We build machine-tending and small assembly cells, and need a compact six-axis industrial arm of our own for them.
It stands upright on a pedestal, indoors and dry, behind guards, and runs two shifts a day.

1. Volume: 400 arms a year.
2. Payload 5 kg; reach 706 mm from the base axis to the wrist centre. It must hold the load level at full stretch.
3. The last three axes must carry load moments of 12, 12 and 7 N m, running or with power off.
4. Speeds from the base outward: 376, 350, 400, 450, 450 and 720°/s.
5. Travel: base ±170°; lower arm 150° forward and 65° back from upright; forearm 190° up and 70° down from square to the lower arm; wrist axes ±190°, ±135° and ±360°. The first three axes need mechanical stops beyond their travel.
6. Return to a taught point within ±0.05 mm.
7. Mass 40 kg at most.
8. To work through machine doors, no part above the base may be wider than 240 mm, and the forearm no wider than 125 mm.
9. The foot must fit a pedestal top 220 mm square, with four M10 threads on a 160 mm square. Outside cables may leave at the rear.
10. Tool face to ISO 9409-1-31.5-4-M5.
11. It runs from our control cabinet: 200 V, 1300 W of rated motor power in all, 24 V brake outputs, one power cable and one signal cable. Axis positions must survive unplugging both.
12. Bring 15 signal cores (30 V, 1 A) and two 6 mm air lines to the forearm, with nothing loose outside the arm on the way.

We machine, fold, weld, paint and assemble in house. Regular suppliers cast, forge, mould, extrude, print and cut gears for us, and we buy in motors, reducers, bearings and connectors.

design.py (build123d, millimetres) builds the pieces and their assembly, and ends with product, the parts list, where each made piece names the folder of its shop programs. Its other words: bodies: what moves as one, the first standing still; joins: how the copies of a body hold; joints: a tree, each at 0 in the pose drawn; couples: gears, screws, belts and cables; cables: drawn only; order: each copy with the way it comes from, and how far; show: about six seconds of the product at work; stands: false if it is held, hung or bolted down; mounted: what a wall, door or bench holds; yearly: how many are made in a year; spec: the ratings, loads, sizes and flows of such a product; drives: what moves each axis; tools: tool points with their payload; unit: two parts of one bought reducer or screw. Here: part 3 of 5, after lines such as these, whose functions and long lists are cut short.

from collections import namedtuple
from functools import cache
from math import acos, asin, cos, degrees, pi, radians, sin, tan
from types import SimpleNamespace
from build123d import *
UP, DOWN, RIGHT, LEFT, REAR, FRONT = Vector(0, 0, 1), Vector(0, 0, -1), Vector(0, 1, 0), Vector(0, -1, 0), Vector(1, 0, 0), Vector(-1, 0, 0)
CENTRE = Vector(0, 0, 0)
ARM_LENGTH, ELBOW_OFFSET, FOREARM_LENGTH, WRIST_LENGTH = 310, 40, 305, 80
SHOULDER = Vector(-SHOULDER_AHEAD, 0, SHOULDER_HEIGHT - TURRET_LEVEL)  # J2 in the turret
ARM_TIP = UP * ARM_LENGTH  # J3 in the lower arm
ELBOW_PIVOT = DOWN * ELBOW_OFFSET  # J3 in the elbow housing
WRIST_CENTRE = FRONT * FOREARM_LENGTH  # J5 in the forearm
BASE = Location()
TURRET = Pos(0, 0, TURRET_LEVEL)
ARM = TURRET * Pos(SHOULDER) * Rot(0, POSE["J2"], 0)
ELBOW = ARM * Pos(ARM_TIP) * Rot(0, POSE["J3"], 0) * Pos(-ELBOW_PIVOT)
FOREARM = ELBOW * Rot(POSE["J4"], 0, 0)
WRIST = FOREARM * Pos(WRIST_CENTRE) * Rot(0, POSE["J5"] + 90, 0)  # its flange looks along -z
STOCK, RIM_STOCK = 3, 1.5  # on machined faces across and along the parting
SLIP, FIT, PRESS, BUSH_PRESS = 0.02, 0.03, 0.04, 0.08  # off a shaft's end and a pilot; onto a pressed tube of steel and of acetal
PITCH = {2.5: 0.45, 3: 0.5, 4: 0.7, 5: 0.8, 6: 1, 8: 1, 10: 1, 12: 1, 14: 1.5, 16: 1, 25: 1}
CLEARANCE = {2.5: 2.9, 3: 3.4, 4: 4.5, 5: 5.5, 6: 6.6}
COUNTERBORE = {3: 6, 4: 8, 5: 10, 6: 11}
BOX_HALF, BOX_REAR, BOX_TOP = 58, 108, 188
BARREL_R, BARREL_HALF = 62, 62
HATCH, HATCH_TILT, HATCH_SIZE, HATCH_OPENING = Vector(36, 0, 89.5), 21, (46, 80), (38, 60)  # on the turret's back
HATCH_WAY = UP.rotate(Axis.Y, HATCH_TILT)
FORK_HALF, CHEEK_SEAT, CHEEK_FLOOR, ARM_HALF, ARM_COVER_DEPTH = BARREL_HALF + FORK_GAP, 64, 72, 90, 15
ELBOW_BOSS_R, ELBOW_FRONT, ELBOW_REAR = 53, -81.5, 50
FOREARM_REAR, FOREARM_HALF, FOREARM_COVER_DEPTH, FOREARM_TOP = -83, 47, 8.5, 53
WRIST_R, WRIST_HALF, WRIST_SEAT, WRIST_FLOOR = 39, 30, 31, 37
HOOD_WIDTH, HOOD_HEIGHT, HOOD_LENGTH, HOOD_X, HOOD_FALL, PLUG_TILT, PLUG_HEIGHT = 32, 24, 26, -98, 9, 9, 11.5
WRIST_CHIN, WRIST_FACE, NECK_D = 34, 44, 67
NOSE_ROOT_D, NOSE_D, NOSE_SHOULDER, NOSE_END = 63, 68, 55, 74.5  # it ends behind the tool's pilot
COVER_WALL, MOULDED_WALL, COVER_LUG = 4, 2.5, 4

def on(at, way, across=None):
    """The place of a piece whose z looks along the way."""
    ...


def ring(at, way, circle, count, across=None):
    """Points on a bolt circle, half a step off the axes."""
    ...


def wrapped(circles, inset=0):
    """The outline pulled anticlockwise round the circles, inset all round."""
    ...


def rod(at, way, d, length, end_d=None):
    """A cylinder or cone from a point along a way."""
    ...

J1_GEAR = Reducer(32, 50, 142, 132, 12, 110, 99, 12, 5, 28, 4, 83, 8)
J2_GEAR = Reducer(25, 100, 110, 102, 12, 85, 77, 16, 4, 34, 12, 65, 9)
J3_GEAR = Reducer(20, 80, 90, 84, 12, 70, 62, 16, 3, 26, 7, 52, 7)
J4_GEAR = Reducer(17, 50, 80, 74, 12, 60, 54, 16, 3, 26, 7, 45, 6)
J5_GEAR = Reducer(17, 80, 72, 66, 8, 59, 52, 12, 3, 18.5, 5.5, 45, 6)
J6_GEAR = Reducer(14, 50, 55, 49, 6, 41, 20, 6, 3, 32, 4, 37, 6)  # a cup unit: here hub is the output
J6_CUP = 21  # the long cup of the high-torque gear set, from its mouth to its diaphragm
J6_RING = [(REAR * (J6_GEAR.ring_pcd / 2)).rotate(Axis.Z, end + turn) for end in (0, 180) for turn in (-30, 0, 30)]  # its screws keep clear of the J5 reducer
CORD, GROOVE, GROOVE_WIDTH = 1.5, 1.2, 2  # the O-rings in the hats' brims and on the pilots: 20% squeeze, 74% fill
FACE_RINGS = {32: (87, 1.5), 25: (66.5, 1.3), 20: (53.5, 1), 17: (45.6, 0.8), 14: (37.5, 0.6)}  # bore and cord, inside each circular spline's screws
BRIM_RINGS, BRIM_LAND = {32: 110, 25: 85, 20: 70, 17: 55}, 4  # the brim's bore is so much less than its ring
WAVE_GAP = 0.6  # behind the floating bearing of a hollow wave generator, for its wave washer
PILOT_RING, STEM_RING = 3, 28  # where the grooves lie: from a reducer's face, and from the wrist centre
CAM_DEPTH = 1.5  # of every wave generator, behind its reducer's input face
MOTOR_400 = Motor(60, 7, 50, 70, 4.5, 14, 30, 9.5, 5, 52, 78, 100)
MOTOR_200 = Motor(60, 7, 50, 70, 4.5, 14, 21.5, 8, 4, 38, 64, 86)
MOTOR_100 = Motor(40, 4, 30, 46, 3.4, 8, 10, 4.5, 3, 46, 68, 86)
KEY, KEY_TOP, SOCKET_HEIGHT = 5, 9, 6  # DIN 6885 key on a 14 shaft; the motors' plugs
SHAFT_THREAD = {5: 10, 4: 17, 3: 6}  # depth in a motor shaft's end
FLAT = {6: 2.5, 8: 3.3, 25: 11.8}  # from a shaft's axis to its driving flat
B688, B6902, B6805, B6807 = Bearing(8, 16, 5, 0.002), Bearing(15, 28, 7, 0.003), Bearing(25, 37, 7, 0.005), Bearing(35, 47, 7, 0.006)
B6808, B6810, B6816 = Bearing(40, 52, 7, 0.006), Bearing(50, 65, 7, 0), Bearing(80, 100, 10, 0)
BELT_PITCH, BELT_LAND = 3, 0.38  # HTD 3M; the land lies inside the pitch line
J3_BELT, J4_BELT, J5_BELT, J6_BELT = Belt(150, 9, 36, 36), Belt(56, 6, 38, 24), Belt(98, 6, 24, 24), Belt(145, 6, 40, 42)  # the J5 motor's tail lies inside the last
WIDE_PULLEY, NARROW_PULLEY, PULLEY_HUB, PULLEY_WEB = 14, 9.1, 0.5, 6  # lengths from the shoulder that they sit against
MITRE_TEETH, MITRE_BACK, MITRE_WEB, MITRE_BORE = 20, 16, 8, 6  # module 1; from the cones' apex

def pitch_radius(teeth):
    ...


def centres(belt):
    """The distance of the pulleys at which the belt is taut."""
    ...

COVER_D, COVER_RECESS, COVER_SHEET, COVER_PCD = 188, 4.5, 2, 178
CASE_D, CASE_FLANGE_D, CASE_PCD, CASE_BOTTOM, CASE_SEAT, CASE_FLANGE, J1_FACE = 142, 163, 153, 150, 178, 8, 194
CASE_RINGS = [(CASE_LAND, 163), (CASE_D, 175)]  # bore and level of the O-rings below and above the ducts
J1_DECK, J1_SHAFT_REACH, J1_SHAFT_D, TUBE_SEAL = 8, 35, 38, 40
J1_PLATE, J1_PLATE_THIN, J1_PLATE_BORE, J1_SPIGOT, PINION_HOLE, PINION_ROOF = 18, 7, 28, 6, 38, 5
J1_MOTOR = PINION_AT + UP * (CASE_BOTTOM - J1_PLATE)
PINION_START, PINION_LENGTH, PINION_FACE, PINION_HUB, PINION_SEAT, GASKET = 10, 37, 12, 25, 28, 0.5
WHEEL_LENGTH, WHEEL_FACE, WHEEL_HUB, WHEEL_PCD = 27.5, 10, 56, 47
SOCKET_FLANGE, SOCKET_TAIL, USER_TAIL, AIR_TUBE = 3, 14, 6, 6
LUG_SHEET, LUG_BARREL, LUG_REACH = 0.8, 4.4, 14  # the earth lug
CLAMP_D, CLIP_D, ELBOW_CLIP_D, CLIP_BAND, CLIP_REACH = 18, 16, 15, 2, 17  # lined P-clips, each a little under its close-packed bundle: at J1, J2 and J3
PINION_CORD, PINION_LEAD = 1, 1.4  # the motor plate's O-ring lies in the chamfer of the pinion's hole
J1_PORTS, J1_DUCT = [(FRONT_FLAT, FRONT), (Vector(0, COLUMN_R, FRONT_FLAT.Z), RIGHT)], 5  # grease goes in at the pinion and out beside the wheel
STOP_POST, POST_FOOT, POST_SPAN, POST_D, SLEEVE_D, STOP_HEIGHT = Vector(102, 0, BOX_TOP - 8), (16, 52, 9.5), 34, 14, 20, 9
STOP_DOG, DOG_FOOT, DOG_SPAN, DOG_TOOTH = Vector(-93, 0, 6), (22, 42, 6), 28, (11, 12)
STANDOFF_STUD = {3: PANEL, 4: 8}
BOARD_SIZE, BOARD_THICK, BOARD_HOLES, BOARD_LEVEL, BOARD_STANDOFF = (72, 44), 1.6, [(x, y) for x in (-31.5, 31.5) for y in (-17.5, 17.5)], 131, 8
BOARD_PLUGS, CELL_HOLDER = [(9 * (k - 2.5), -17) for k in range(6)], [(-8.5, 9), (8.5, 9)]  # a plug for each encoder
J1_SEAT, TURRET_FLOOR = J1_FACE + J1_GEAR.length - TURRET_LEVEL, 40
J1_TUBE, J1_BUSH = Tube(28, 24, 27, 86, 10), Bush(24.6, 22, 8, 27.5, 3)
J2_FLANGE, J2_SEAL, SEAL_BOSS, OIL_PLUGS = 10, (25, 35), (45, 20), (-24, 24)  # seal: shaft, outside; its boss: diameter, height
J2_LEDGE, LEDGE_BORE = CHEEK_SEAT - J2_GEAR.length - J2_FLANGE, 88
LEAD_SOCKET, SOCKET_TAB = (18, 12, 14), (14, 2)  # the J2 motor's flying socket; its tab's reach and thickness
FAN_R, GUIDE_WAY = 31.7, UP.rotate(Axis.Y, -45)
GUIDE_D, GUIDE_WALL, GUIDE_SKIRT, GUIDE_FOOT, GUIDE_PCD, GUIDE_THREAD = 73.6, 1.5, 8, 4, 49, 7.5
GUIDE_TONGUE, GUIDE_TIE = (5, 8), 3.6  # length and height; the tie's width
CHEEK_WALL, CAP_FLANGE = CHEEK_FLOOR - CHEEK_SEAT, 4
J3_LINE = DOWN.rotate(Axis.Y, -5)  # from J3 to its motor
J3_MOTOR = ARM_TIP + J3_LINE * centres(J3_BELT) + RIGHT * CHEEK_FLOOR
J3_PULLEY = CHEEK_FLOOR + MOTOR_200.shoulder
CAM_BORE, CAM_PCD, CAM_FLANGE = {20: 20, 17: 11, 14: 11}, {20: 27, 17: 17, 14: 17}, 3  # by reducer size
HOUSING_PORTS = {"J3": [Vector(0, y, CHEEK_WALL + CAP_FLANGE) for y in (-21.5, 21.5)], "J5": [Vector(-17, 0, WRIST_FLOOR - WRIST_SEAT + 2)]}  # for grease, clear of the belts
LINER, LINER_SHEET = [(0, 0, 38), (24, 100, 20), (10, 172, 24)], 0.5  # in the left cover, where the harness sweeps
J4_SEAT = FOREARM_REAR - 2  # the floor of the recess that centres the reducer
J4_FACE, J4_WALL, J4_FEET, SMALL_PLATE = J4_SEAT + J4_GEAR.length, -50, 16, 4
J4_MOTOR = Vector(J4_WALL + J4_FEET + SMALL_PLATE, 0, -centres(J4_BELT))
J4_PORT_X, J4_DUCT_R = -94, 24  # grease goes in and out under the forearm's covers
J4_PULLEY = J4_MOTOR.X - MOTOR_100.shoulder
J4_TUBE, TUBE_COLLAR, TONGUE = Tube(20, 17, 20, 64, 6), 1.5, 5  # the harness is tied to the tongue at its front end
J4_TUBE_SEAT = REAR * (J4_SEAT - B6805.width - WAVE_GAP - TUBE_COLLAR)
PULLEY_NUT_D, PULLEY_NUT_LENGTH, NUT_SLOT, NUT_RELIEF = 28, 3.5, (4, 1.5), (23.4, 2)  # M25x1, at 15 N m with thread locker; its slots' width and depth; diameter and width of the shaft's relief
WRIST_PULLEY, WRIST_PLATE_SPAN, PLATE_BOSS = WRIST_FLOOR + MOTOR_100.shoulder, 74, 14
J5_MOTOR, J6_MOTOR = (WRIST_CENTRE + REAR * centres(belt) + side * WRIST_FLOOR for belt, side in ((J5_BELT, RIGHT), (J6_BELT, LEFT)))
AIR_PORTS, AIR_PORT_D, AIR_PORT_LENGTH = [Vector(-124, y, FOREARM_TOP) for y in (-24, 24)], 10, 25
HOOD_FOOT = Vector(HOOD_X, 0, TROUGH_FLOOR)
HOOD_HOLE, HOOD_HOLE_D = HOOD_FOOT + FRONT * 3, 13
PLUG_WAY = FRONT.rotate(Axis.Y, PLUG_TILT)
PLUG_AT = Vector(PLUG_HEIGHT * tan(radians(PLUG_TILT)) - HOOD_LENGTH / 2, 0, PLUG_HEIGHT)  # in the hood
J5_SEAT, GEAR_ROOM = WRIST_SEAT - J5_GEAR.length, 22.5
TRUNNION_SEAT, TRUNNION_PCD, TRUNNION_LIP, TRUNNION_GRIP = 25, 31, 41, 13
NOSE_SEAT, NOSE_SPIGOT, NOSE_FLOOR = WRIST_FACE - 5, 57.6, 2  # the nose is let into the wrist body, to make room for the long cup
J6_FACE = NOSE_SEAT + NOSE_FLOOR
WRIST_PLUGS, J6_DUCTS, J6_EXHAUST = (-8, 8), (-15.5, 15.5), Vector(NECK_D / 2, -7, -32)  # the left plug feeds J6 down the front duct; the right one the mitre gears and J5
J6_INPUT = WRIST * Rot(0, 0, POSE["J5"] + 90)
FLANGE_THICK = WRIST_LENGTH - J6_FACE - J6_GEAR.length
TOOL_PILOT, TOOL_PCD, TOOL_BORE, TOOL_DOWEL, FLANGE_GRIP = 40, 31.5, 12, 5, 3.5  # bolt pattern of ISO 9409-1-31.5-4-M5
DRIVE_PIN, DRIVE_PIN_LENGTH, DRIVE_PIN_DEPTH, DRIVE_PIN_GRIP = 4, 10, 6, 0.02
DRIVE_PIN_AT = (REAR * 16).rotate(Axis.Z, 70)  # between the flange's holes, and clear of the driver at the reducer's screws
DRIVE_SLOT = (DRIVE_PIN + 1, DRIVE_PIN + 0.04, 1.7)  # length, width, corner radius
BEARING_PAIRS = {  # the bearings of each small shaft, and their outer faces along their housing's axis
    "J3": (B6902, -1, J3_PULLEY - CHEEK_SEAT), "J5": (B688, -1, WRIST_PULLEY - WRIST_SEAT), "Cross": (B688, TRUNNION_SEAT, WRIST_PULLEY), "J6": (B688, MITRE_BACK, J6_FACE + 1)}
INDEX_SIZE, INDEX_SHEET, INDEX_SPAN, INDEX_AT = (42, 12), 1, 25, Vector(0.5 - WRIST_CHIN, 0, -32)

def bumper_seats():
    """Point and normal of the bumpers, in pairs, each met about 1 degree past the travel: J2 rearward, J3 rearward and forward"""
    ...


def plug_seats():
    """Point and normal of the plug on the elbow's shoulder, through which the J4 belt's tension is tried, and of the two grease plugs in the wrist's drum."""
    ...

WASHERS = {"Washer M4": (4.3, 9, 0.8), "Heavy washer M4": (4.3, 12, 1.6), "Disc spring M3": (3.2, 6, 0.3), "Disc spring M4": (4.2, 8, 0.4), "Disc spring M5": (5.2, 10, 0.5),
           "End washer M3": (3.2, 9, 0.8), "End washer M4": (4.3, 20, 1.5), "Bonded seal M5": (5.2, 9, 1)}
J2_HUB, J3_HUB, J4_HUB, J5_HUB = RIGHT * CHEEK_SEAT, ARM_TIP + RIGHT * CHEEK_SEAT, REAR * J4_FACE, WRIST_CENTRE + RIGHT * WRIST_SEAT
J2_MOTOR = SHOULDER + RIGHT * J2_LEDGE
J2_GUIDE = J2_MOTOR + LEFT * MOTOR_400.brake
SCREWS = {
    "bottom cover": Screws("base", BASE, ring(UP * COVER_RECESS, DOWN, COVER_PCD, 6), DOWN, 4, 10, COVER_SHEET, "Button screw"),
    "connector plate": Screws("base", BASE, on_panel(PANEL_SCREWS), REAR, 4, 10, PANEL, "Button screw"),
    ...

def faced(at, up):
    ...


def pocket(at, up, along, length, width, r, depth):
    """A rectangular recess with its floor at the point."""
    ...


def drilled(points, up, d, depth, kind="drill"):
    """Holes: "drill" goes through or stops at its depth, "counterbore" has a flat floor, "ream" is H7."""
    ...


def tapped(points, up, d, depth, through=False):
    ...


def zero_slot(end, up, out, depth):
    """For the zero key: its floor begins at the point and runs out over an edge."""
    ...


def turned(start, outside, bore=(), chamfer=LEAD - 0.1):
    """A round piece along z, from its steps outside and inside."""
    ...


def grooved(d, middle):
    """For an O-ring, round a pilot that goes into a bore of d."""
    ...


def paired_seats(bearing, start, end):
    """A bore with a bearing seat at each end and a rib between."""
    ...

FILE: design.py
def driving_end(d, shoulder, end):
    """A shaft's flat, and the thread of its end screw."""
    way = UP if end > shoulder else DOWN
    pocket(Vector(FLAT[d], 0, shoulder) + way * 5, REAR, RIGHT, 18, 10, 3.2, d / 2 - FLAT[d] + 0.5)
    tapped([UP * end], way, 3, 5.5)


def shaft_steps(journal, shoulder, d, end):
    """A journal, and beyond it the seat of a pulley or gear; a step too small to turn is a short taper."""
    return [(journal, shoulder - 1), (journal, shoulder, d - SLIP), (d - SLIP, end)] if journal - d < 0.1 else [(journal, shoulder - 0.2), (d - SLIP, end)]

def input_shaft(gear, journal, shoulder, end_d, end):
    """Its flange is screwed to the wave generator; z = 0 is the reducer's face."""
    back, circle = -CAM_DEPTH - gear.cam, CAM_PCD[gear.size]
    with BuildPart() as shaft:
        turned(back - CAM_FLANGE, [(circle + 7, back), (CAM_BORE[gear.size] - FIT, -1), *shaft_steps(journal, shoulder, end_d, end)])
        drilled(ring(UP * (back - CAM_FLANGE), DOWN, circle, 4), DOWN, CLEARANCE[3], CAM_FLANGE)
        if end_d in FLAT:
            driving_end(end_d, shoulder, end)
        else:
            pocket(Vector(KEY_TOP - KEY, 0, (shoulder + end) / 2), REAR, UP, 10, KEY, KEY / 2 - 0.1, KEY)
            tapped([UP * end], UP, 4, 17)
    return shaft.part


def make_j3_input_shaft():
    return input_shaft(J3_GEAR, B6902.journal, J3_PULLEY - CHEEK_SEAT, MOTOR_200.shaft, CHEEK_WALL + MOTOR_200.reach)


def make_j5_input_shaft():
    return input_shaft(J5_GEAR, B688.journal, WRIST_PULLEY - WRIST_SEAT, MOTOR_100.shaft, WRIST_FLOOR - WRIST_SEAT + MOTOR_100.reach)


def make_j6_input_shaft():
    return input_shaft(J6_GEAR, B688.journal, J6_FACE - MITRE_BACK, MITRE_BORE, J6_FACE - MITRE_WEB - 0.5)


def make_j6_cross_shaft():
    """From the mitre gear to the pulley; z = 0 is the wrist centre."""
    start, end = MITRE_WEB + 0.5, WRIST_FLOOR + MOTOR_100.reach
    with BuildPart() as shaft:
        turned(start, [(MITRE_BORE - SLIP, MITRE_BACK), (10.5, TRUNNION_SEAT), *shaft_steps(B688.journal, WRIST_PULLEY, B688.bore, end)])
        driving_end(MITRE_BORE, MITRE_BACK, start)
        driving_end(B688.bore, WRIST_PULLEY, end)
    return shaft.part


def make_wrist_trunnion():
    """The wrist's left pin, which carries the J6 cross shaft; liquid gasket seals its face; z = 0 is the wrist centre."""
    top = TRUNNION_LIP + 1.5
    with BuildPart() as trunnion:
        turned(TRUNNION_SEAT, [(B6808.bore - FIT, WRIST_SEAT), (B6808.bore - FIT, WRIST_SEAT + 2, B6808.journal), (B6808.journal, TRUNNION_LIP), (B6808.bore + 3.5, top)],
               [*paired_seats(*BEARING_PAIRS["Cross"]), (39, top)])
        holes = ring(UP * WRIST_PULLEY, UP, TRUNNION_PCD, 4)
        drilled(holes, UP, COUNTERBORE[3], WRIST_PULLEY - TRUNNION_SEAT - TRUNNION_GRIP, "counterbore")
        drilled(holes, UP, CLEARANCE[3], WRIST_PULLEY - TRUNNION_SEAT)
        drilled(ring(UP * WRIST_PULLEY, UP, TRUNNION_PCD - 3, 4, REAR + RIGHT), UP, 8, TRUNNION_GRIP + 1, "counterbore")  # to lighten it
    return trunnion.part


def make_wrist_nose():
    """It holds the J6 reducer and, in its stem, the input shaft; liquid gasket seals its face; z = 0 is the wrist centre."""
    with BuildPart() as nose:
        turned(MITRE_BACK, [(GEAR_ROOM - FIT, NOSE_SEAT), (NOSE_SPIGOT, WRIST_FACE + 0.2), (NOSE_ROOT_D, NOSE_SHOULDER, NOSE_D), (NOSE_D, NOSE_END)],
               [*paired_seats(*BEARING_PAIRS["J6"])[:2], (B688.seat, J6_FACE), (J6_GEAR.od, NOSE_END)])
        grooved(GEAR_ROOM, STEM_RING)
        drilled([UP * NOSE_SEAT + at for at in J6_RING], DOWN, CLEARANCE[3], NOSE_FLOOR)
        drilled([Vector(x, -J6_EXHAUST.Y, NOSE_SEAT) for x in J6_DUCTS], DOWN, 2.5, NOSE_FLOOR)
        zero_slot(Vector(2 - NOSE_D / 2, 0, NOSE_END - 6), FRONT, UP, 3)
        zero_slot(Vector(3.5 - J6_GEAR.od / 2, 0, NOSE_END - 2), UP, FRONT, 2)  # across the rim, in line with the flange's notch
        for side in (RIGHT, LEFT):  # flats, to pass between the cheeks
            faced(side * WRIST_HALF, side)
    return nose.part


def make_tool_flange():
    top = UP * FLANGE_THICK
    with BuildPart() as flange:
        turned(0, [(J6_GEAR.od - 1, 2), (TOOL_PILOT, FLANGE_THICK)], [(TOOL_BORE, FLANGE_THICK)])
        holes = ring(top, UP, J6_GEAR.hub_pcd, J6_GEAR.hub_count)
        drilled(holes, UP, COUNTERBORE[3], FLANGE_THICK - FLANGE_GRIP, "counterbore")
        drilled(holes, UP, CLEARANCE[3], FLANGE_THICK)
        tapped(ring(top, UP, TOOL_PCD, 4), UP, 5, FLANGE_THICK, True)  # ISO 9409-1-31.5-4-M5
        drilled([top + FRONT * (TOOL_PCD / 2)], UP, TOOL_DOWEL, FLANGE_THICK, "ream")
        pocket(DRIVE_PIN_AT + DOWN * 0.5, UP, DRIVE_PIN_AT.normalized(), *DRIVE_SLOT, FLANGE_THICK + 1)
        zero_slot(Vector(-1 - TOOL_PILOT / 2, 0, -0.5), UP, FRONT, 3)
    return flange.part


def make_battery_board():
    with BuildPart() as board:
        with BuildSketch():
            Rectangle(*BOARD_SIZE)
            with Locations(BOARD_HOLES + CELL_HOLDER):
                Circle(1.6, mode=Mode.SUBTRACT)
        extrude(amount=BOARD_THICK)
    return board.part


# ---------------------------------------------------------------- bought parts
def revolved(half):
    """A round solid from its half section (radius, z)."""
    return Solid.revolve(Face(Wire.make_polygon([(r, 0, z) for r, z in half])), 360, Axis.Z)


def stepped(start, steps, bore=0):
    half = [(bore / 2, start)]
    for d, end in steps:
        half += [(d / 2, half[-1][1]), (d / 2, end)]
    return revolved([*half, (bore / 2, half[-1][1])])


def hexagon(flats, start, length):
    corners = ring(UP * start, UP, flats / cos(pi / 6), 6)
    return Solid.extrude(Face(Wire.make_polygon(corners)), UP * length)


def round_part(start, steps, bore=0):
    with BuildPart() as part:
        add(stepped(start, steps, bore))
    return part.part


def make_screw(head, d, length):
    """ISO 4762 cap screws and ISO 7380 button screws."""
    cap, button = {3: (5.5, 3, 2.5), 4: (7, 4, 3), 5: (8.5, 5, 4), 6: (10, 6, 5)}, {2.5: (4.7, 1.3, 1.5), 3: (5.7, 1.65, 2), 4: (7.6, 2.2, 2.5), 6: (10.5, 3.3, 4)}
    across, high, key = (cap if head == "Cap screw" else button)[d]
    crown = [(across / 2, 0.9 * high), (0.45 * across, high)] if head == "Cap screw" else [(across / 2, 0.2 * high), (0.41 * across, 0.65 * high), (0.26 * across, high)]
    with BuildPart() as screw:
        add(revolved([(0, -length), (0.39 * d, -length), (d / 2, 0.12 * d - length), (d / 2, 0), (across / 2, 0), *crown, (0, high)]))
        add(hexagon(key, 0.45 * high, high), mode=Mode.SUBTRACT)
    return screw.part


def make_washer(name):
    bore, outside, thickness = WASHERS[name]  # disc springs as pulled flat
    return round_part(0, [(outside, thickness)], bore)


def make_screw_plug(d, length):
    with BuildPart() as plug:
        Cylinder(d / 2, length, align=(Align.CENTER, Align.CENTER, Align.MAX))
        add(hexagon(d / 2, -0.6 * length, length), mode=Mode.SUBTRACT)
    return plug.part


def make_oil_plug():
    with BuildPart() as plug:
        add(stepped(-8, [(8, 0), (12, 3)]))
        add(hexagon(4, -1, 4), mode=Mode.SUBTRACT)
    return plug.part


def make_breather():
    with BuildPart() as vent:
        add([stepped(-8, [(12, 0), (15, 8)]), hexagon(17, 0, 5)])
        add(rod(UP * 5, DOWN, 6, 13), mode=Mode.SUBTRACT)
    return vent.part


def make_standoff(d, length):
    with BuildPart() as post:
        add([hexagon(1.5 * d + 1, 0, length), rod(CENTRE, DOWN, d, STANDOFF_STUD[d])])
        add(rod(UP * length, DOWN, d, 2 * d + 0.5), mode=Mode.SUBTRACT)
    return post.part


def make_key():
    with BuildPart() as key:
        with BuildSketch():
            SlotOverall(10, KEY)
        extrude(amount=KEY)
    return key.part


def make_drive_pin():
    with BuildPart() as pin:
        Cylinder(DRIVE_PIN / 2, DRIVE_PIN_LENGTH, align=(Align.CENTER, Align.CENTER, Align.MIN))
        chamfer(pin.edges().filter_by(GeomType.CIRCLE), 0.3)
    return pin.part


def make_o_ring(bore, cord):
    with BuildPart() as seal:
        Torus((bore + cord) / 2, cord / 2)
    return seal.part


def face_groove(gear):
    bore, cord = FACE_RINGS[gear.size]
    return stepped(0, [(bore + 2.3 * cord, cord * GROOVE / CORD)], bore - 0.3 * cord)


def make_wave_washer(bearing):
    """Drawn flat, as high as it sits; it is 2 high when free"""
    return round_part(0, [(bearing.od - 0.5, WAVE_GAP)], bearing.od - 7)


def make_panel_nut(d, flats, height):
    with BuildPart() as nut:
        add(hexagon(flats, 0, height))
        Hole(d / 2)
    return nut.part


def make_lip_seal(shaft, outside):
    with BuildPart() as seal:
        add(revolved([(outside / 2, 0), (outside / 2, 7), (outside / 2 - 1.3, 7), (outside / 2 - 1.3, 1.4), (shaft / 2 + 2, 1.4), (shaft / 2 + 2, 6), (shaft / 2, 6), (shaft / 2, 4.5), (shaft / 2 + 0.8, 0)]))
    return seal.part


def make_inner_ring(bearing):
    depth = bearing.od - bearing.bore
    with BuildPart() as inner:
        add(stepped(0, [(bearing.bore + 0.32 * depth, bearing.width)], bearing.bore))
        with Locations((0, 0, bearing.width / 2)):
            Torus((bearing.od + bearing.bore) / 4, 0.13 * depth + 0.04, mode=Mode.SUBTRACT)
    return inner.part


def make_outer_ring(bearing):
    """With its row of balls and its seals."""
    depth = bearing.od - bearing.bore
    with BuildPart() as outer:
        add(stepped(0, [(bearing.od, bearing.width)], bearing.bore + 0.32 * depth + 0.3))
        with Locations((0, 0, bearing.width / 2)):
            Torus((bearing.od + bearing.bore) / 4, 0.13 * depth)
    return outer.part


def raceway(gear, play):
    """The vee of the crossed rollers."""
    r, middle, vee = gear.hub / 2 + play, (gear.nose + gear.length - 3) / 2, min(2.5, (gear.ring_pcd - gear.hub) / 2 - 2.5)
    return [(r, middle - vee), (r + vee, middle), (r, middle + vee)]


def make_circular_spline(gear):
    """With the inner ring and the rollers of the output bearing; z = 0 is its face."""
    bore, hub, back = gear.mouth / 2, (gear.hub - SLIP) / 2, gear.length - 3
    with BuildPart() as spline:
        add(revolved([(bore, 0), (hub - 0.3, 0), (hub, 0.3), *raceway(gear, -SLIP / 2), (hub, back), (bore, back)]))
        add(face_groove(gear), mode=Mode.SUBTRACT)
        add([rod(at, UP, gear.thread, 2 * gear.thread + 1) for at in ring(CENTRE, UP, gear.hub_pcd, gear.hub_count)], mode=Mode.SUBTRACT)
    return spline.part


def make_flexspline(gear):
    """The hat, with the outer ring of the output bearing."""
    tube, inside, outside, back = gear.mouth / 2 - 0.15, gear.hub / 2 + 0.1, (gear.od - FIT * (2 if gear is J1_GEAR else 1)) / 2, gear.length
    brim = BRIM_RINGS[gear.size]
    with BuildPart() as spline:
        add(revolved([(inside, gear.nose), (outside, gear.nose), (outside, back - 0.3), (outside - 0.3, back), ((brim - BRIM_LAND) / 2, back), ((brim - BRIM_LAND) / 2, back - 1.9), (tube - 0.7, back - 1.9),
                      (tube - 0.7, CAM_DEPTH), (tube, CAM_DEPTH), (tube, back - 2.5), (inside, back - 2.5), *raceway(gear, 0.1)[::-1]]))
        add(stepped(back - GROOVE, [(brim + CORD + GROOVE_WIDTH, back)], brim + CORD - GROOVE_WIDTH), mode=Mode.SUBTRACT)
        add([rod(at, UP, CLEARANCE[gear.thread], back) for at in ring(CENTRE, UP, gear.ring_pcd, gear.count)], mode=Mode.SUBTRACT)
    return spline.part


def cam_disc(gear, bore):
    """The elliptic cam with its thin bearing."""
    return stepped(CAM_DEPTH, [(gear.mouth - 1.9, CAM_DEPTH + gear.cam)], bore)


def make_wave_generator(gear):
    with BuildPart() as cam:
        add(cam_disc(gear, CAM_BORE[gear.size]))
        add([rod(at, UP, 3, 20) for at in ring(CENTRE, UP, CAM_PCD[gear.size], 4)], mode=Mode.SUBTRACT)
    return cam.part


def make_j1_wave_generator():
    bore, shoulder = J1_TUBE.outside + 2, J1_SHAFT_REACH - B6807.width
    with BuildPart() as cam:
        add([cam_disc(J1_GEAR, bore), stepped(-J1_SHAFT_REACH, [(B6807.journal, -shoulder), (J1_SHAFT_D - SLIP, shoulder), (B6807.journal, J1_SHAFT_REACH)], bore)])
        add([rod(at, UP, CLEARANCE[4], 20) for at in ring(CENTRE, UP, WHEEL_PCD, 4)], mode=Mode.SUBTRACT)
    return cam.part


def make_j2_wave_generator():
    """Its hub is tapered to enter the seal. The Oldham coupling on which the cam centres itself is not drawn"""
    end, hub = CHEEK_SEAT - J2_LEDGE - MOTOR_400.reach, J2_SEAL[0]
    with BuildPart() as cam:
        add([cam_disc(J2_GEAR, 12), stepped(end - SCREWS["J2 cam"].grip, [(hub, end + 17)], CLEARANCE[5]), rod(UP * (end + 17), UP, hub, 2.5, hub - 2)])
        add(keyed(MOTOR_400.shaft, end - GASKET, 21, 0.2), mode=Mode.SUBTRACT)
    return cam.part


def make_j4_wave_generator():
    """Its tail is ordered with a flat for the pulley and a thread for the pulley's nut."""
    bore, tail, seat = J4_TUBE.outside + 1, J4_FACE - J4_PULLEY, 10
    with BuildPart() as cam:
        add([cam_disc(J4_GEAR, 0), stepped(tail + seat, [(B6805.bore - 0.3, -B6805.width), (B6805.journal, 0), (28, J4_GEAR.length), (B6805.journal, J4_GEAR.length + B6805.width)])])
        add(flatted(B6805.bore, tail - PULLEY_NUT_LENGTH, PULLEY_NUT_LENGTH + seat))
        for d, length in ((B6805.bore - SLIP, seat), NUT_RELIEF):
            add(stepped(tail, [(30, tail + length)], d), mode=Mode.SUBTRACT)
        Hole(bore / 2)
    return cam.part


def make_j6_circular_spline():
    gear = J6_GEAR
    race, back, floor = gear.hub / 2 + 0.1, gear.length - gear.nose, CAM_DEPTH + J6_CUP
    with BuildPart() as case:
        add(revolved([(gear.mouth / 2, 0), ((gear.od - FIT) / 2, 0), ((gear.od - FIT) / 2, back), (race, back), (race, back - 1.5), (race + 1.5, back - 3),
                      (race, back - 4.5), (race, floor - 0.5), (gear.mouth / 2, floor - 0.5)]))
        add(face_groove(gear), mode=Mode.SUBTRACT)
        add([rod(at, UP, CLEARANCE[3], back) for at in J6_RING], mode=Mode.SUBTRACT)
    return case.part


def make_j6_flexspline():
    """The cup, with the output hub and its crossed rollers."""
    gear = J6_GEAR
    tube, hub, back, pilot = gear.mouth / 2 - 0.15, gear.hub / 2, gear.length - gear.nose, (TOOL_BORE - FIT) / 2
    floor = CAM_DEPTH + J6_CUP
    with BuildPart() as cup:
        add(revolved([(0, floor), (tube - 0.7, floor), (tube - 0.7, CAM_DEPTH), (tube, CAM_DEPTH), (tube, floor - 0.2), (hub, floor - 0.2), (hub, back - 4.5), (hub + 1.5, back - 3), (hub, back - 1.5),
                      (hub, gear.length), (pilot, gear.length), (pilot, gear.length + 2), (0, gear.length + 2)]))
        add([rod(at, DOWN, 3, 6) for at in ring(UP * gear.length, UP, gear.hub_pcd, gear.hub_count)], mode=Mode.SUBTRACT)
        add(rod(DRIVE_PIN_AT + UP * gear.length, DOWN, DRIVE_PIN - DRIVE_PIN_GRIP, DRIVE_PIN_DEPTH), mode=Mode.SUBTRACT)
    return cup.part


def flatted(d, start, length):
    return rod(UP * start, UP, d, length) - Solid.make_box(d, d, length, Plane((FLAT[d], -d / 2, start)))


def keyed(d, start, length, play=0):
    return rod(UP * start, UP, d, length) + Solid.make_box(KEY_TOP + play, KEY, length, Plane((0, -KEY / 2, start)))


def motor_sockets(motor):
    """The faces of the power and brake plug, and of the encoder plug."""
    return Vector(motor.square / 2 + SOCKET_HEIGHT, 0, 9 - motor.stator), Vector(0.35 * motor.square + SOCKET_HEIGHT, 0, 12.5 - motor.length)


def make_stator(motor):
    """The frame with its winding, front bearing and plug; z = 0 is the flange's face."""
    with BuildPart() as frame:
        with BuildSketch():
            Rectangle(motor.square, motor.square)
            Circle(motor.pcd / 2 + motor.hole, mode=Mode.INTERSECT)
            with PolarLocations(motor.pcd / 2, 4, 45):
                Circle(motor.hole / 2, mode=Mode.SUBTRACT)
        extrude(amount=-motor.flange)
        with BuildSketch(Plane.XY.offset(-motor.flange)):
            Rectangle(motor.square, motor.square)
            Rectangle(motor.square - 1, motor.square - 1, rotation=45, mode=Mode.INTERSECT)
        extrude(amount=motor.flange - motor.stator)
        add(rod(CENTRE, UP, motor.pilot - FIT, 2.5))
        with Locations(motor_sockets(motor)[0]):
            Box(SOCKET_HEIGHT + 1, 11, 14, align=(Align.MAX, Align.CENTER, Align.CENTER))
        add(stepped(-motor.stator, [(motor.square / 2 + 0.8, -motor.flange), (motor.shaft + 3.1, 3)]), mode=Mode.SUBTRACT)
    return frame.part


def make_rotor(motor):
    """Shaft, magnets, brake disc and code disc."""
    disc, code = -(motor.stator + motor.brake) / 2, -(motor.brake + motor.length) / 2
    with BuildPart() as rotor:
        add(stepped(code - 1, [(motor.square / 2, code), (6, disc - 1.5), (0.7 * motor.square, disc + 1.5), (motor.shaft, 2 - motor.stator), (motor.square / 2, -motor.flange - 0.2), (motor.shaft + 3, motor.shoulder)]))
        add((flatted if motor.shaft in FLAT else keyed)(motor.shaft, motor.shoulder + 3 * (motor is MOTOR_400), motor.reach - motor.shoulder - 6 * (motor is MOTOR_400)))
        add(rod(CENTRE, UP, motor.shaft if motor is MOTOR_400 else 5, motor.reach))
        add(rod(UP * motor.reach, DOWN, motor.tap, SHAFT_THREAD[motor.tap]), mode=Mode.SUBTRACT)
    return rotor.part


def brake_holes(motor):
    """Two M3 in the rear face of the largest brake, for the J2 guide."""
    return ring(DOWN * motor.brake, UP, GUIDE_PCD, 4)[::2] if motor is MOTOR_400 else []


def make_brake(motor):
    disc = -(motor.stator + motor.brake) / 2
    with BuildPart() as brake:
        add(stepped(-motor.brake, [(motor.square - 4, -motor.stator)]))
        add(stepped(-motor.brake, [(6.1, disc - 1.7), (0.7 * motor.square + 2, disc + 1.7), (motor.shaft + 0.1, -motor.stator)]), mode=Mode.SUBTRACT)
        for at in brake_holes(motor):
            add(rod(at, UP, 3, GUIDE_THREAD), mode=Mode.SUBTRACT)
    return brake.part


def make_encoder(motor):
    with BuildPart() as cap:
        add(stepped(-motor.length, [(0.7 * motor.square, -motor.brake)]))
        fillet(cap.edges().sort_by(Axis.Z)[0], 2)
        with Locations(motor_sockets(motor)[1]):
            Box(SOCKET_HEIGHT + 2, 10, 10, align=(Align.MAX, Align.CENTER, Align.CENTER))
        add(stepped(4 - motor.length, [(0.7 * motor.square - 5, -motor.brake)]), mode=Mode.SUBTRACT)
    return cap.part


def make_pulley(teeth, length, bore, on_motor=False):
    """HTD 3M; z = 0 is its hub's end. The two pulleys of a belt have one flange each, on opposite sides, so the belt is never lifted over one."""
    tip, flange = pitch_radius(teeth) - BELT_LAND, 0.8
    with BuildPart() as pulley:
        with BuildSketch(Plane.XY.offset(PULLEY_HUB)):
            Circle(tip)
            with PolarLocations(tip, teeth, 180 / teeth):
                Polygon((0.2, 1.2), (-1.28, 0.65), (-1.28, -0.65), (0.2, -1.2), align=None, mode=Mode.SUBTRACT)
        extrude(amount=length - PULLEY_HUB)
        add([rod(CENTRE, UP, bore + 2.5, PULLEY_HUB), rod(UP * (PULLEY_HUB if on_motor else length - flange), UP, 2 * tip + 4.5, flange)])
        if bore == B6805.bore:  # its hub reaches forward to the bearing
            reach = J4_PULLEY - J4_FACE - B6805.width
            add(stepped(length, [(bore + 3.5, reach)], bore))
        if bore == MOTOR_100.shaft:  # the end screw lies sunk
            add(rod(UP * PULLEY_WEB, UP, 11, length), mode=Mode.SUBTRACT)
        add(flatted(bore, 0, length) if bore in FLAT else keyed(bore, 0, length, 0.2), mode=Mode.SUBTRACT)
    return pulley.part


def make_belt(belt):
    """Round the driven pulley at the origin and the driver along x."""
    big, small, span = pitch_radius(belt.driven), pitch_radius(belt.driver), centres(belt)
    circles = [(0, 0, big), (span, 0, small)]
    line, length = wrapped(circles), belt.teeth * BELT_PITCH
    first, inside = length - big * (pi / 2 + asin((big - small) / span)), []
    for k in range(belt.teeth):
        for along, deep in ((-1, 0), (-0.45, 1.15), (0.45, 1.15), (1, 0)):
            share = (first + (k + 0.5) * BELT_PITCH + along) / length % 1
            inside.append(line @ share + UP.cross(line % share) * (BELT_LAND + deep))
    middle = (PULLEY_HUB + (WIDE_PULLEY if belt is J3_BELT else NARROW_PULLEY)) / 2
    with BuildPart() as band:
        extrude(Pos(0, 0, middle) * Face(wrapped(circles, -0.8), [Wire.make_polygon(inside)]), amount=belt.width / 2, both=True)
    return band.part


def make_mitre_gear():
    """Straight teeth; the apex of its cones is the origin."""
    cone, face = MITRE_TEETH / 2 * 2**0.5, 4

    def corner(reach, height, half=0):
        """A point at a cone distance, so many modules above the pitch cone and beside a tooth's middle."""
        r, z = (reach * (1 + s * height / cone) / 2**0.5 for s in (1, -1))
        return Vector(r, half * reach / cone, z)

    flank = [(-1.4, 0.95), (-0.6, 0.87), (0, 0.71), (0.5, 0.52), (0.95, 0.29)]
    outline = flank + [(height, -half) for height, half in flank[::-1]]
    tooth = Solid.make_loft([Wire.make_polygon([corner(reach, *p) for p in outline]) for reach in (cone - face, cone)], ruled=True)
    toe, heel = corner(cone - face - 0.1, -1.25), corner(cone + 0.1, -1.25)
    with BuildPart() as gear:
        add(revolved([(0, MITRE_WEB), (toe.X - 0.5, MITRE_WEB), (toe.X, toe.Z), (heel.X, heel.Z), (7, 13), (7, MITRE_BACK - 1), (5.25, MITRE_BACK - 1), (5.25, MITRE_BACK), (0, MITRE_BACK)]))
        add([tooth.rotate(Axis.Z, (k + 0.25) * 360 / MITRE_TEETH) for k in range(MITRE_TEETH)])
        add(flatted(MITRE_BORE, 0, MITRE_BACK), mode=Mode.SUBTRACT)
    return gear.part


def make_harness_clip(d):
    """A lined P-clip: the harness runs along y, the screw stands at +x."""
    r = d / 2 + CLIP_BAND
    with BuildPart() as clip:
        with BuildSketch(Plane.XZ):
            Rectangle(CLIP_REACH + 6, CLIP_BAND, align=Align.MIN)
            with Locations((0, r)):
                Circle(r)
                Circle(d / 2, mode=Mode.SUBTRACT)
        extrude(amount=6, both=True)
        add(rod(REAR * CLIP_REACH, UP, CLEARANCE[4], CLIP_BAND), mode=Mode.SUBTRACT)
    return clip.part


def make_earth_lug():
    with BuildPart() as lug:
        with BuildSketch():
            Circle(4)
            Rectangle(8, 3, align=(Align.MIN, Align.CENTER))
            Circle(2.15, mode=Mode.SUBTRACT)
        extrude(amount=LUG_SHEET)
        add(rod(Vector(LUG_REACH, 0, LUG_BARREL / 2 + 0.1), FRONT, LUG_BARREL, 7.5))
    return lug.part


def make_main_socket(size):
    _, shell, square, key = size
    with BuildPart() as socket:
        with BuildSketch():
            RectangleRounded(square + 8, square + 8, 3)
            with GridLocations(square, square, 2, 2):
                Circle(CLEARANCE[3] / 2, mode=Mode.SUBTRACT)
        extrude(amount=SOCKET_FLANGE)
        add(stepped(-SOCKET_TAIL, [(shell, 18)]))
        add(stepped(6, [(shell - 3, 18)], shell - 7), mode=Mode.SUBTRACT)
        with Locations(UP * 12), PolarLocations(shell / 2 - 2, 1, 90 + key):
            Box(2, 2.5, 12)
    return socket.part


def make_lead_socket():
    """Its screw stands at the origin, and its keyed mouth looks up."""
    (length, width, height), (reach, tab) = LEAD_SOCKET, SOCKET_TAB
    with BuildPart() as socket:
        with BuildSketch():
            Rectangle(2 * reach - length, width)
            Circle(CLEARANCE[4] / 2, mode=Mode.SUBTRACT)
        extrude(amount=tab)
        with Locations((-reach, 0, height / 2)):
            Box(length, width, height)
    return socket.part


def make_user_socket():
    return round_part(-USER_TAIL, [(16, 0), (20, 2.5), (16, 12)])


def make_user_plug():
    with BuildPart() as plug:
        add(stepped(3, [(23, 8), (22, 10), (23, 24), (19, 27), (21.5, 44), (19.5, 47), (20.5, 56)]))
        add([rod(CENTRE, UP, 16, 12), rod(UP * 50, UP, 16, 6)], mode=Mode.SUBTRACT)
    return plug.part


def make_plug_clamp():
    with BuildPart() as clamp:
        add(revolved([(0, 51), (8, 51), (8, 56), (8.5, 56), (8.5, 76), (6, 78), (4.5, 100), (0, 100)]))
        with BuildSketch(Plane.XY.offset(63)):
            with Locations((0, 3)):
                RectangleRounded(26, 19, 5)
        extrude(amount=10)
    return clamp.part


def make_air_union():
    with BuildPart() as union:
        add([stepped(-SOCKET_TAIL, [(12, 13), (10, 15)]), hexagon(14, 0, 4)])
        Hole(AIR_TUBE / 2 + 0.05)
    return union.part


def make_air_port():
    return round_part(-AIR_PORT_LENGTH, [(AIR_PORT_D, 0)], AIR_TUBE + 0.1)


def make_bumper():
    with BuildPart() as bumper:
        add(stepped(-6, [(4, 0), (12, 5.5)]))
        fillet(bumper.edges().sort_by(Axis.Z)[-1], 1)
    return bumper.part


def make_stop_sleeve():
    return round_part(0, [(SLEEVE_D, STOP_HEIGHT)], POST_D - 0.5)


def make_oil_plug_ring():
    return round_part(0, [(11.5, 1)], 8.2)


def make_cable_sleeve():
    return round_part(-4, [(HOOD_HOLE_D, 2)], HOOD_HOLE_D - 2)


def make_tongue_tie():
    """Round the J4 tube's tongue and the harness, which lies toward +x."""
    r = (J4_TUBE.end + BUSH_PRESS) / 2
    with BuildPart() as tie:
        with BuildSketch():
            for grow, mode in ((1, Mode.ADD), (0, Mode.SUBTRACT)):
                ends = (0, r + grow), (0, -r - grow)
                add(Face(Wire([Edge.make_three_point_arc(ends[0], (-r - grow, 0), ends[1]), Edge.make_three_point_arc(ends[1], (r - 1 + grow, 0), ends[0])])), mode=mode)
            with Locations((0, r + 2)):
                Rectangle(4, 3)
        extrude(amount=2.5)
    return tie.part


def make_guide_tie():
    """Round the harness and the J2 guide's tongue, which lies toward +x."""
    reach, half = CLIP_D / 2 + GUIDE_WALL, GUIDE_TONGUE[1] / 2
    held = [(0, 0, CLIP_D / 2), (reach - 0.3, -half, 0.3), (reach - 0.3, half, 0.3)]
    with BuildPart() as tie:
        with BuildSketch():
            add(Face(wrapped(held, -1), [wrapped(held)]))
            with Locations((reach + 2.5, 0)):
                Rectangle(4, 5)
        extrude(amount=GUIDE_TIE)
    return tie.part


def make_gear_gasket():
    return round_part(0, [(MOTOR_400.shaft - 1, GASKET)], 5.2)


# ---------------------------------------------------------------- parts list: what each piece is, and the body and place of each copy
PIECES, PLACES = {}, {}
WHITE, CAST, BAR, SHAFT, SHEET, GEAR_STEEL = "#eeeeea paint", "aluminium A356", "aluminium 6061-T6", "steel C45", "mild steel S235", "alloy steel 42CrMo4"
ACETAL = "acetal (POM)"


def made(name, material, finish, *places, **facts):
    PIECES[name], PLACES[name] = {"folder": name.lower().replace(" ", "_"), "material": material, "finish": finish, **facts}, list(places)


def bought(name, sold_as, *places, **facts):
    """Lists copies of a bought part, and gives their names."""
    PIECES[name], first = {"bought": sold_as, **facts}, len(PLACES.setdefault(name, [])) + 1
    PLACES[name] += places
    return [f"{name}-{first + k}" for k in range(len(places))]


def threads(d, points, way, length, male=False):
    return [{"male": male, "d": d, "pitch": PITCH[d], "from": list(at), "to": list(at + way * length)} for at in points]


made("Base", CAST, WHITE, ("base", BASE))
made("Bottom cover", SHEET, "zinc steel", ("base", on(UP * COVER_RECESS, DOWN)))
made("Connector plate", SHEET, "zinc steel", ("base", on(REAR * BOX_REAR, REAR)))
made("Battery board", "FR4", "green plastic", ("base", on(Vector(BOX_REAR - BOARD_STANDOFF, 0, BOARD_LEVEL), FRONT, LEFT)))
made("J1 gear case", BAR, "aluminium", ("base", Pos(0, 0, CASE_BOTTOM)))
made("J1 motor plate", BAR, "aluminium", ("base", Pos(J1_MOTOR)))
made("J1 input gear", GEAR_STEEL, "blackened steel", ("J1 rotor", on(J1_MOTOR + UP * PINION_START, UP, LEFT)))
made("J1 driven gear", GEAR_STEEL, "blackened steel", ("J1 input", Pos(0, 0, J1_FACE + CAM_DEPTH - WHEEL_LENGTH)))
made("Stop post", GEAR_STEEL, "blackened steel", ("base", Pos(STOP_POST)))
made("Turret", CAST, WHITE, ("turret", TURRET))
made("Stop dog", GEAR_STEEL, WHITE, ("turret", TURRET * on(STOP_DOG, DOWN)))
made("Turret cover", SHEET, WHITE, ("turret", TURRET * on(HATCH, HATCH_WAY)))
made("J1 cable tube", SHAFT, "blackened steel", ("turret", TURRET * Pos(0, 0, J1_SEAT + B6807.width + 1)))
made("J1 bush", ACETAL, "white plastic", *[("turret", PLACES["J1 cable tube"][0][1] * on(way * length, way)) for way, length in ((UP, J1_TUBE.pressed), (DOWN, J1_TUBE.free))])
made("J2 motor flange", SHAFT, "blackened steel", ("turret", TURRET * on(J2_MOTOR, RIGHT)))
made("Lower arm", CAST, WHITE, ("arm", ARM))
made("Left arm cover", CAST, WHITE, ("arm", ARM * Pos(LEFT * ARM_HALF)))
made("Right arm cover", CAST, WHITE, ("arm", ARM * Pos(RIGHT * ARM_HALF)))
made("J2 cap", BAR, "aluminium", ("arm", ARM * on(J2_HUB, RIGHT)))
made("J2 stub", SHAFT, "blackened steel", ("arm", ARM * on(LEFT * CHEEK_FLOOR, LEFT)))
made("J3 stub", SHAFT, "blackened steel", ("arm", ARM * on(ARM_TIP + LEFT * CHEEK_FLOOR, LEFT)))
made("J2 guide", "PA12", "white plastic", ("turret", TURRET * on(J2_GUIDE, LEFT, GUIDE_WAY)))
made("Cover liner", "PET", "white plastic", ("arm", ARM * on(LEFT * (ARM_HALF + ARM_COVER_DEPTH - COVER_WALL - LINER_SHEET), LEFT)))
made("J3 bush", ACETAL, "white plastic", ("arm", PLACES["J3 stub"][0][1] * Pos(0, 0, CAP_FLANGE)))
made("J3 input housing", BAR, "aluminium", ("arm", ARM * on(J3_HUB, RIGHT)))
made("J3 input shaft", SHAFT, "blackened steel", ("J3 input", ARM * on(J3_HUB, RIGHT, J3_LINE)))
made("J3 motor plate", SHEET, "zinc steel", ("arm", ARM * on(J3_MOTOR, RIGHT, J3_LINE)))
made("Elbow housing", CAST, WHITE, ("elbow", ELBOW))
made("Elbow cover", CAST, WHITE, ("elbow", ELBOW * Pos(REAR * ELBOW_REAR)))

made("J4 motor plate", BAR, "aluminium", ("elbow", ELBOW * on(J4_MOTOR, FRONT, UP)))
made("J4 pulley nut", SHAFT, "blackened steel", ("J4 input", ELBOW * on(REAR * J4_PULLEY, REAR)), threads=threads(B6805.bore, [CENTRE], UP, PULLEY_NUT_LENGTH))
made("Forearm", CAST, WHITE, ("forearm", FOREARM))
made("Forearm cover", "PC-ABS V0", "#eeeeea plastic", *[("forearm", FOREARM * Rot(turn, 0, 0) * Pos(RIGHT * FOREARM_HALF)) for turn in (0, 180)])
made("J4 cable tube", ACETAL, "white plastic", ("forearm", FOREARM * on(J4_TUBE_SEAT, FRONT, UP)))
made("Connector hood", BAR, WHITE, ("forearm", FOREARM * on(HOOD_FOOT + RIGHT * (HOOD_WIDTH / 2), LEFT)))
made("Wrist motor plate", BAR, "aluminium", ("forearm", FOREARM * on(J5_MOTOR, RIGHT)), ("forearm", FOREARM * on(J6_MOTOR, LEFT)))
made("J5 input housing", BAR, "aluminium", ("forearm", FOREARM * on(J5_HUB, RIGHT)))
made("J5 input shaft", SHAFT, "blackened steel", ("J5 input", FOREARM * on(J5_HUB, RIGHT)))
made("Wrist body", CAST, WHITE, ("wrist", WRIST))
made("Wrist trunnion", SHAFT, "blackened steel", ("wrist", WRIST * on(CENTRE, LEFT)))
made("J6 cross shaft", SHAFT, "blackened steel", ("J6 cross shaft", FOREARM * on(WRIST_CENTRE, LEFT)))
made("Wrist nose", BAR, WHITE, ("wrist", WRIST * on(CENTRE, DOWN)))
made("J6 input shaft", SHAFT, "blackened steel", ("J6 input", J6_INPUT * on(DOWN * J6_FACE, UP)))
made("Tool flange", SHAFT, "blackened steel", ("flange", WRIST * on(DOWN * (WRIST_LENGTH - FLANGE_THICK), DOWN)))
made("Index plate", SHEET, WHITE, ("wrist", WRIST * on(INDEX_AT, FRONT)))
for name, housing, shaft in (("J3", "J3 input housing", "J3 input"), ("J5", "J5 input housing", "J5 input"), ("Cross", "Wrist trunnion", "J6 cross shaft"), ("J6", "Wrist nose", "J6 input")):
    bearing, start, _ = BEARING_PAIRS[name]
    made(f"{name} spacer", SHAFT, "bright steel", (shaft, PLACES[housing][0][1] * Pos(0, 0, start + bearing.width)))

MOTORS = {  # joint: motor, the link that carries it, its place
    "J1": (MOTOR_400, "base", on(J1_MOTOR, UP, LEFT)),
    "J2": (MOTOR_400, "turret", TURRET * on(J2_MOTOR, RIGHT, DOWN)),
    "J3": (MOTOR_200, "arm", ARM * on(J3_MOTOR, RIGHT, J3_LINE)),
    "J4": (MOTOR_100, "elbow", ELBOW * on(J4_MOTOR, FRONT, LEFT)),
    "J5": (MOTOR_100, "forearm", FOREARM * on(J5_MOTOR, RIGHT, DOWN)),
    "J6": (MOTOR_100, "forearm", FOREARM * on(J6_MOTOR, LEFT, DOWN)),
}
MOTOR_FACTS = {MOTOR_400: (400, 1.27, 1700), MOTOR_200: (200, 0.64, 1300), MOTOR_100: (100, 0.32, 650)}  # watts, rated N m, grams
MOTOR_PARTS = {}
for joint, (motor, link, place) in MOTORS.items():
    watts, torque, grams = MOTOR_FACTS[motor]
    unit = f"AC servo motor 200 V {watts} W, {torque} N m, 6000 rpm, short frame to order, {motor.square} square, {motor.length} long, shaft {motor.shaft} x {motor.reach}, with 24 V spring brake of {torque} N m and absolute encoder"
    MOTOR_PARTS[joint] = [
        *bought(f"Stator {watts} W", unit, (link, place), material="steel", finish="black paint", grams=round(0.55 * grams)),
        *bought(f"Rotor {watts} W", unit, (f"{joint} rotor", place), material="steel", finish="bright steel", grams=round(0.19 * grams), threads=threads(motor.tap, [UP * motor.reach], DOWN, SHAFT_THREAD[motor.tap])),
        *bought(f"Brake {watts} W", unit, (link, place), material="steel", finish="grey steel", grams=round(0.22 * grams), threads=threads(3, brake_holes(motor), UP, GUIDE_THREAD)),
        *bought(f"Encoder {watts} W", unit, (link, place), material="PBT-GF30", finish="#8a1c18 plastic", grams=round(0.04 * grams))]

REDUCERS = {  # joint: reducer, its form, the grams and bodies of circular spline, flexspline and wave generator, its place
    "J1": (J1_GEAR, "flat hat unit with hollow shaft", (700, 1040, 410), ("base", "turret", "J1 input"), on(UP * J1_FACE, UP)),
    "J2": (J2_GEAR, "Oldham-coupled high-torque hat unit", (500, 570, 240), ("arm", "turret", "J2 rotor"), TURRET * on(SHOULDER + J2_HUB, LEFT)),
    "J3": (J3_GEAR, "high-torque hat unit", (285, 335, 80), ("arm", "elbow", "J3 input"), ELBOW * on(ELBOW_PIVOT + J2_HUB, LEFT)),
    "J4": (J4_GEAR, "hollow high-torque hat unit", (190, 300, 140), ("elbow", "forearm", "J4 input"), FOREARM * on(J4_HUB, FRONT, DOWN)),
    "J5": (J5_GEAR, "slim flat hat unit", (145, 150, 65), ("forearm", "wrist", "J5 input"), WRIST * on(RIGHT * WRIST_SEAT, LEFT)),
    "J6": (J6_GEAR, "slim high-torque long-cup unit", (255, 120, 40), ("wrist", "flange", "J6 input"), WRIST * on(DOWN * J6_FACE, DOWN)),
}
HUB_PLACES = {"J2": ARM * on(J2_HUB, LEFT), "J3": ARM * on(J3_HUB, LEFT), "J5": FOREARM * on(J5_HUB, LEFT)}
CAM_PLACES = {"J2": TURRET * on(SHOULDER + J2_HUB, LEFT, DOWN), "J3": ARM * on(J3_HUB, LEFT, J3_LINE), "J5": HUB_PLACES["J5"], "J6": J6_INPUT * on(DOWN * J6_FACE, DOWN)}


def o_ring(bore, cord, host, shift):
    """Lists an O-ring at a point in its host."""
    body, place = PLACES[host][0]
    return bought(f"O-ring {bore:g}x{cord}", f"ORING {bore:g}x{cord}", (body, place * Pos(shift)), material="rubber NBR")


O_RINGS = {"J1 plate": o_ring(PINION_HOLE, PINION_CORD, "J1 motor plate", UP * (J1_PLATE + 0.4 * PINION_CORD)),
           "J1 case": [o_ring(d - 2 * CORD, CORD, "J1 gear case", UP * (level - CASE_BOTTOM)) for d, level in CASE_RINGS]}
for joint, host, d, z in (("J2", "J2 cap", J2_GEAR.mouth, PILOT_RING), ("J3", "J3 input housing", J3_GEAR.mouth, PILOT_RING), ("J5", "J5 input housing", J5_GEAR.mouth, PILOT_RING), ("J6", "Wrist nose", GEAR_ROOM, STEM_RING)):
    O_RINGS[f"{joint} pilot"] = o_ring(d - 2 * CORD, CORD, host, UP * z)
for joint, (gear, form, grams, bodies, place) in REDUCERS.items():
    unit = f"strain wave reducer, {form} {gear.size}, {gear.ratio} to 1, with crossed roller bearing"
    hub = threads(gear.thread, ring(CENTRE, UP, gear.hub_pcd, gear.hub_count), UP, 2 * gear.thread + 1) if gear is not J6_GEAR else []
    cup = threads(gear.thread, ring(UP * gear.length, UP, gear.hub_pcd, gear.hub_count), DOWN, 6) if gear is J6_GEAR else []
    cam = threads(3, ring(UP * (CAM_DEPTH + gear.cam), UP, CAM_PCD[gear.size], 4), DOWN, gear.cam) if joint in BEARING_PAIRS else []
    cam += threads(B6805.bore, [UP * (J4_FACE - J4_PULLEY)], DOWN, PULLEY_NUT_LENGTH, True) if gear is J4_GEAR else []
    bought(f"{joint} circular spline", unit, (bodies[0], HUB_PLACES.get(joint, place)), material="alloy steel", finish="bright steel", grams=grams[0], threads=hub)
    bought(f"{joint} flexspline", unit, (bodies[1], place), material="alloy steel", finish="grey steel", grams=grams[1], threads=cup)
    bought(f"{joint} wave generator", unit, (bodies[2], CAM_PLACES.get(joint, place)), material="alloy steel", finish="bright steel", grams=grams[2], threads=cam)
    bore, cord = FACE_RINGS[gear.size]
    O_RINGS[f"{joint} face"] = o_ring(bore, cord, f"{joint} circular spline", UP * (cord * GROOVE / CORD / 2))
    if gear is not J6_GEAR:
        O_RINGS[f"{joint} brim"] = o_ring(BRIM_RINGS[gear.size], CORD, f"{joint} flexspline", UP * (gear.length - GROOVE / 2))

BEARING_NAMES = {B688: "688", B6902: "6902", B6805: "6805", B6807: "6807", B6808: "6808", B6810: "6810", B6816: "6816"}
BEARINGS, JOINS = {}, []  # all bearings have contact seals, which keep the reducers' grease in
for name, bearing, frame, at, way, shaft, housing in (  # its side lies at the point
    ("J1 lower", B6807, BASE, UP * (J1_FACE - J1_SHAFT_REACH), UP, "J1 wave generator", "J1 gear case"),
    ("J1 upper", B6807, TURRET, UP * J1_SEAT, UP, "J1 wave generator", "Turret"),
    ("J2 left", B6816, TURRET, SHOULDER + LEFT * BARREL_HALF, RIGHT, "J2 stub", "Turret"),
    ("J3 left", B6810, ELBOW, ELBOW_PIVOT + LEFT * BARREL_HALF, RIGHT, "J3 stub", "Elbow housing"),
    ("J3 inner", B6902, ARM, J3_HUB + LEFT, RIGHT, "J3 input shaft", "J3 input housing"),
    ("J3 outer", B6902, ARM, ARM_TIP + RIGHT * J3_PULLEY, LEFT, "J3 input shaft", "J3 input housing"),
    ("J4 rear", B6805, ELBOW, J4_HUB, REAR, "J4 wave generator", "Elbow housing"),
    ("J4 front", B6805, FOREARM, REAR * J4_SEAT, FRONT, "J4 wave generator", "Forearm"),
    ("J5 left", B6808, FOREARM, WRIST_CENTRE + LEFT * TRUNNION_LIP, RIGHT, "Wrist trunnion", "Forearm"),
    ("J5 inner", B688, FOREARM, J5_HUB + LEFT, RIGHT, "J5 input shaft", "J5 input housing"),
    ("J5 outer", B688, FOREARM, WRIST_CENTRE + RIGHT * WRIST_PULLEY, LEFT, "J5 input shaft", "J5 input housing"),
    ("cross inner", B688, WRIST, LEFT * TRUNNION_SEAT, LEFT, "J6 cross shaft", "Wrist trunnion"),
    ("cross outer", B688, WRIST, LEFT * WRIST_PULLEY, RIGHT, "J6 cross shaft", "Wrist trunnion"),
    ("J6 inner", B688, WRIST, DOWN * (J6_FACE + 1), UP, "J6 input shaft", "Wrist nose"),
    ("J6 outer", B688, WRIST, DOWN * MITRE_BACK, DOWN, "J6 input shaft", "Wrist nose"),
):
    code, place = BEARING_NAMES[bearing], frame * on(at, way)
    unit = f"BEARING {code}" if bearing.bore <= 25 else f"thin section ball bearing {code}, {bearing.bore} x {bearing.od} x {bearing.width}, sealed"
    BEARINGS[name] = []
    for part, seat in (("inner", shaft), ("outer", housing)):
        BEARINGS[name] += bought(f"Bearing {code} {part} ring", unit, (PLACES[seat][0][0], place), material="bearing steel 100Cr6", finish="bright steel")
    JOINS.append([BEARINGS[name][0], f"{shaft}-1", "press"] if bearing.grip else [BEARINGS[name][1], f"{housing}-1", "press"])
    if name in ("J1 upper", "J4 front"):  # a spring takes up the stack's tolerance
        bought(f"{name[:2]} wave washer", f"wave washer for bearing preload, {bearing.od} bore seat", (PLACES[housing][0][0], place * Pos(0, 0, bearing.width)), material="spring steel", finish="blackened steel")

BELTS = {  # joint: belt, its link, the place of the driven pulley with x toward the motor
    "J3": (J3_BELT, "arm", ARM * on(ARM_TIP + RIGHT * J3_PULLEY, RIGHT, J3_LINE)),
    "J4": (J4_BELT, "elbow", ELBOW * on(REAR * J4_PULLEY, FRONT, DOWN)),
    "J5": (J5_BELT, "forearm", FOREARM * on(WRIST_CENTRE + RIGHT * WRIST_PULLEY, RIGHT)),
    "J6": (J6_BELT, "forearm", FOREARM * on(WRIST_CENTRE + LEFT * WRIST_PULLEY, LEFT)),
}
PULLEYS = {}
for joint, (belt, link, place) in BELTS.items():
    motor, _, motor_place = MOTORS[joint]
    bought(f"{joint} belt", f"timing belt round-tooth 3 mm, {belt.width} wide, endless, {belt.teeth * BELT_PITCH} long, {belt.teeth} teeth", (link, place), material="rubber", finish="black rubber", flexible=True)
    PULLEYS[joint], driven = [], "J6 cross shaft" if joint == "J6" else f"{joint} input"
    for kind, side, teeth, copy in (("Pulley", "outer", belt.driven, (driven, place)), ("Motor pulley", "inner", belt.driver, (f"{joint} rotor", motor_place * Pos(0, 0, motor.shoulder)))):
        PULLEYS[joint] += bought(f"{kind} {teeth} teeth", f"timing pulley HTD 3M, {teeth} teeth, {belt.width} mm belt, {side} flange only, bored to order", copy, material=BAR, finish="aluminium")

PLUG = FOREARM * on(HOOD_FOOT + PLUG_AT, PLUG_WAY, LEFT)
bought("Mitre gear", "mitre bevel gear, module 1, 20 teeth, bore 6 with flat, hardened", *PLACES["J6 cross shaft"], ("J6 input", J6_INPUT * on(CENTRE, DOWN)), material=SHAFT, finish="blackened steel")
bought("Key", "parallel key DIN 6885 A 5 x 5 x 10", ("J3 input", ARM * on(ARM_TIP + RIGHT * (J3_PULLEY + (MOTOR_200.reach - MOTOR_200.shoulder) / 2) + J3_LINE * (KEY_TOP - KEY), J3_LINE, RIGHT)), material=SHAFT, finish="bright steel")
bought("Drive pin", f"ISO2338 {DRIVE_PIN}x{DRIVE_PIN_LENGTH}", ("flange", PLACES["Tool flange"][0][1] * Pos(DRIVE_PIN_AT + DOWN * DRIVE_PIN_DEPTH)))
bought("Gear gasket", "sealing washer 5 x 13 x 0.5", *[(f"{joint} rotor", MOTORS[joint][2] * Pos(0, 0, MOTOR_400.reach)) for joint in ("J1", "J2")], material="copper", finish="copper")
bought("Tube seal", "rotary shaft seal 28 x 40 x 7, type A, nbr", ("base", Pos(0, 0, CASE_BOTTOM + 1)), material="rubber NBR", finish="black rubber")
bought("Gear seal", "rotary shaft seal 25 x 35 x 7, type A, fkm", ("base", Pos(J1_MOTOR + UP * (J1_PLATE - 7))), material="rubber FKM", finish="brown rubber")
bought("Motor seal", "rotary shaft seal 25 x 35 x 7, type A, fkm", ("turret", TURRET * on(J2_MOTOR + RIGHT * (SEAL_BOSS[1] - 7), RIGHT)), material="rubber FKM", finish="brown rubber")
bought("Bumper", "urethane bumper 12 x 5.5 with M4 stud", *[("arm", ARM * on(*seat)) for seat in bumper_seats()], material="TPU", finish="black rubber", threads=threads(4, [CENTRE], DOWN, 6, True))
bought("Stop sleeve", "urethane sleeve 20 x 13.5 x 9, 95 Shore A", ("base", Pos(STOP_POST + UP * POST_FOOT[2])), material="TPU", finish="black rubber")
bought("Elbow plug", "screw plug DIN 906 M14x1.5", ("elbow", ELBOW * on(*plug_seats()[0])), material="steel", finish=WHITE, threads=threads(14, [CENTRE], DOWN, 8, True))
bought("Base plug", "screw plug DIN 906 M10x1", *[("base", on(*port)) for port in J1_PORTS], material="steel", finish="blackened steel", threads=threads(10, [CENTRE], DOWN, 7, True))
bought("Grease plug", "ISO4026 M6x6", *[("wrist", WRIST * on(*seat)) for seat in (*plug_seats()[1:], (J6_EXHAUST, REAR))])  # all headless plugs go in with thread sealant
PORT_PLUGS = {"J4": bought("Port plug", "ISO4026 M4x4", *[("forearm", FOREARM * on(REAR * J4_PORT_X + side * (WRIST_FLOOR + RIM_STOCK), side)) for side in (RIGHT, LEFT)])}
for joint, ports in HOUSING_PORTS.items():
    link, place = PLACES[f"{joint} input housing"][0]
    PORT_PLUGS[joint] = bought("Port plug", "ISO4026 M4x4", *[(link, place * Pos(at)) for at in ports])
OIL_SEATS = [ARM * on(J2_HUB + Vector(x, CHEEK_WALL + CAP_FLANGE), RIGHT) for x in OIL_PLUGS]
bought("Oil plug ring", "sealing ring DIN 7603 A 8 x 11.5 x 1", *[("arm", seat) for seat in OIL_SEATS], material="copper", finish="copper")
bought("Oil plug", "screw plug with collar DIN 908 M8x1", *[("arm", seat * Pos(0, 0, 1)) for seat in OIL_SEATS], material="steel", finish="zinc steel", threads=threads(8, [CENTRE], DOWN, 8, True))
bought("Breather", "breather plug M12x1 with oil-tight membrane and seal", ("arm", ARM * on(J2_HUB + RIGHT * (CHEEK_WALL + CAP_FLANGE), RIGHT)), material="brass", finish="nickel",
       threads=threads(12, [CENTRE], DOWN, 8, True))
bought("Cable sleeve", "rubber grommet sleeve 13 x 11 x 6", ("forearm", FOREARM * Pos(HOOD_HOLE)), material="rubber", finish="black rubber")
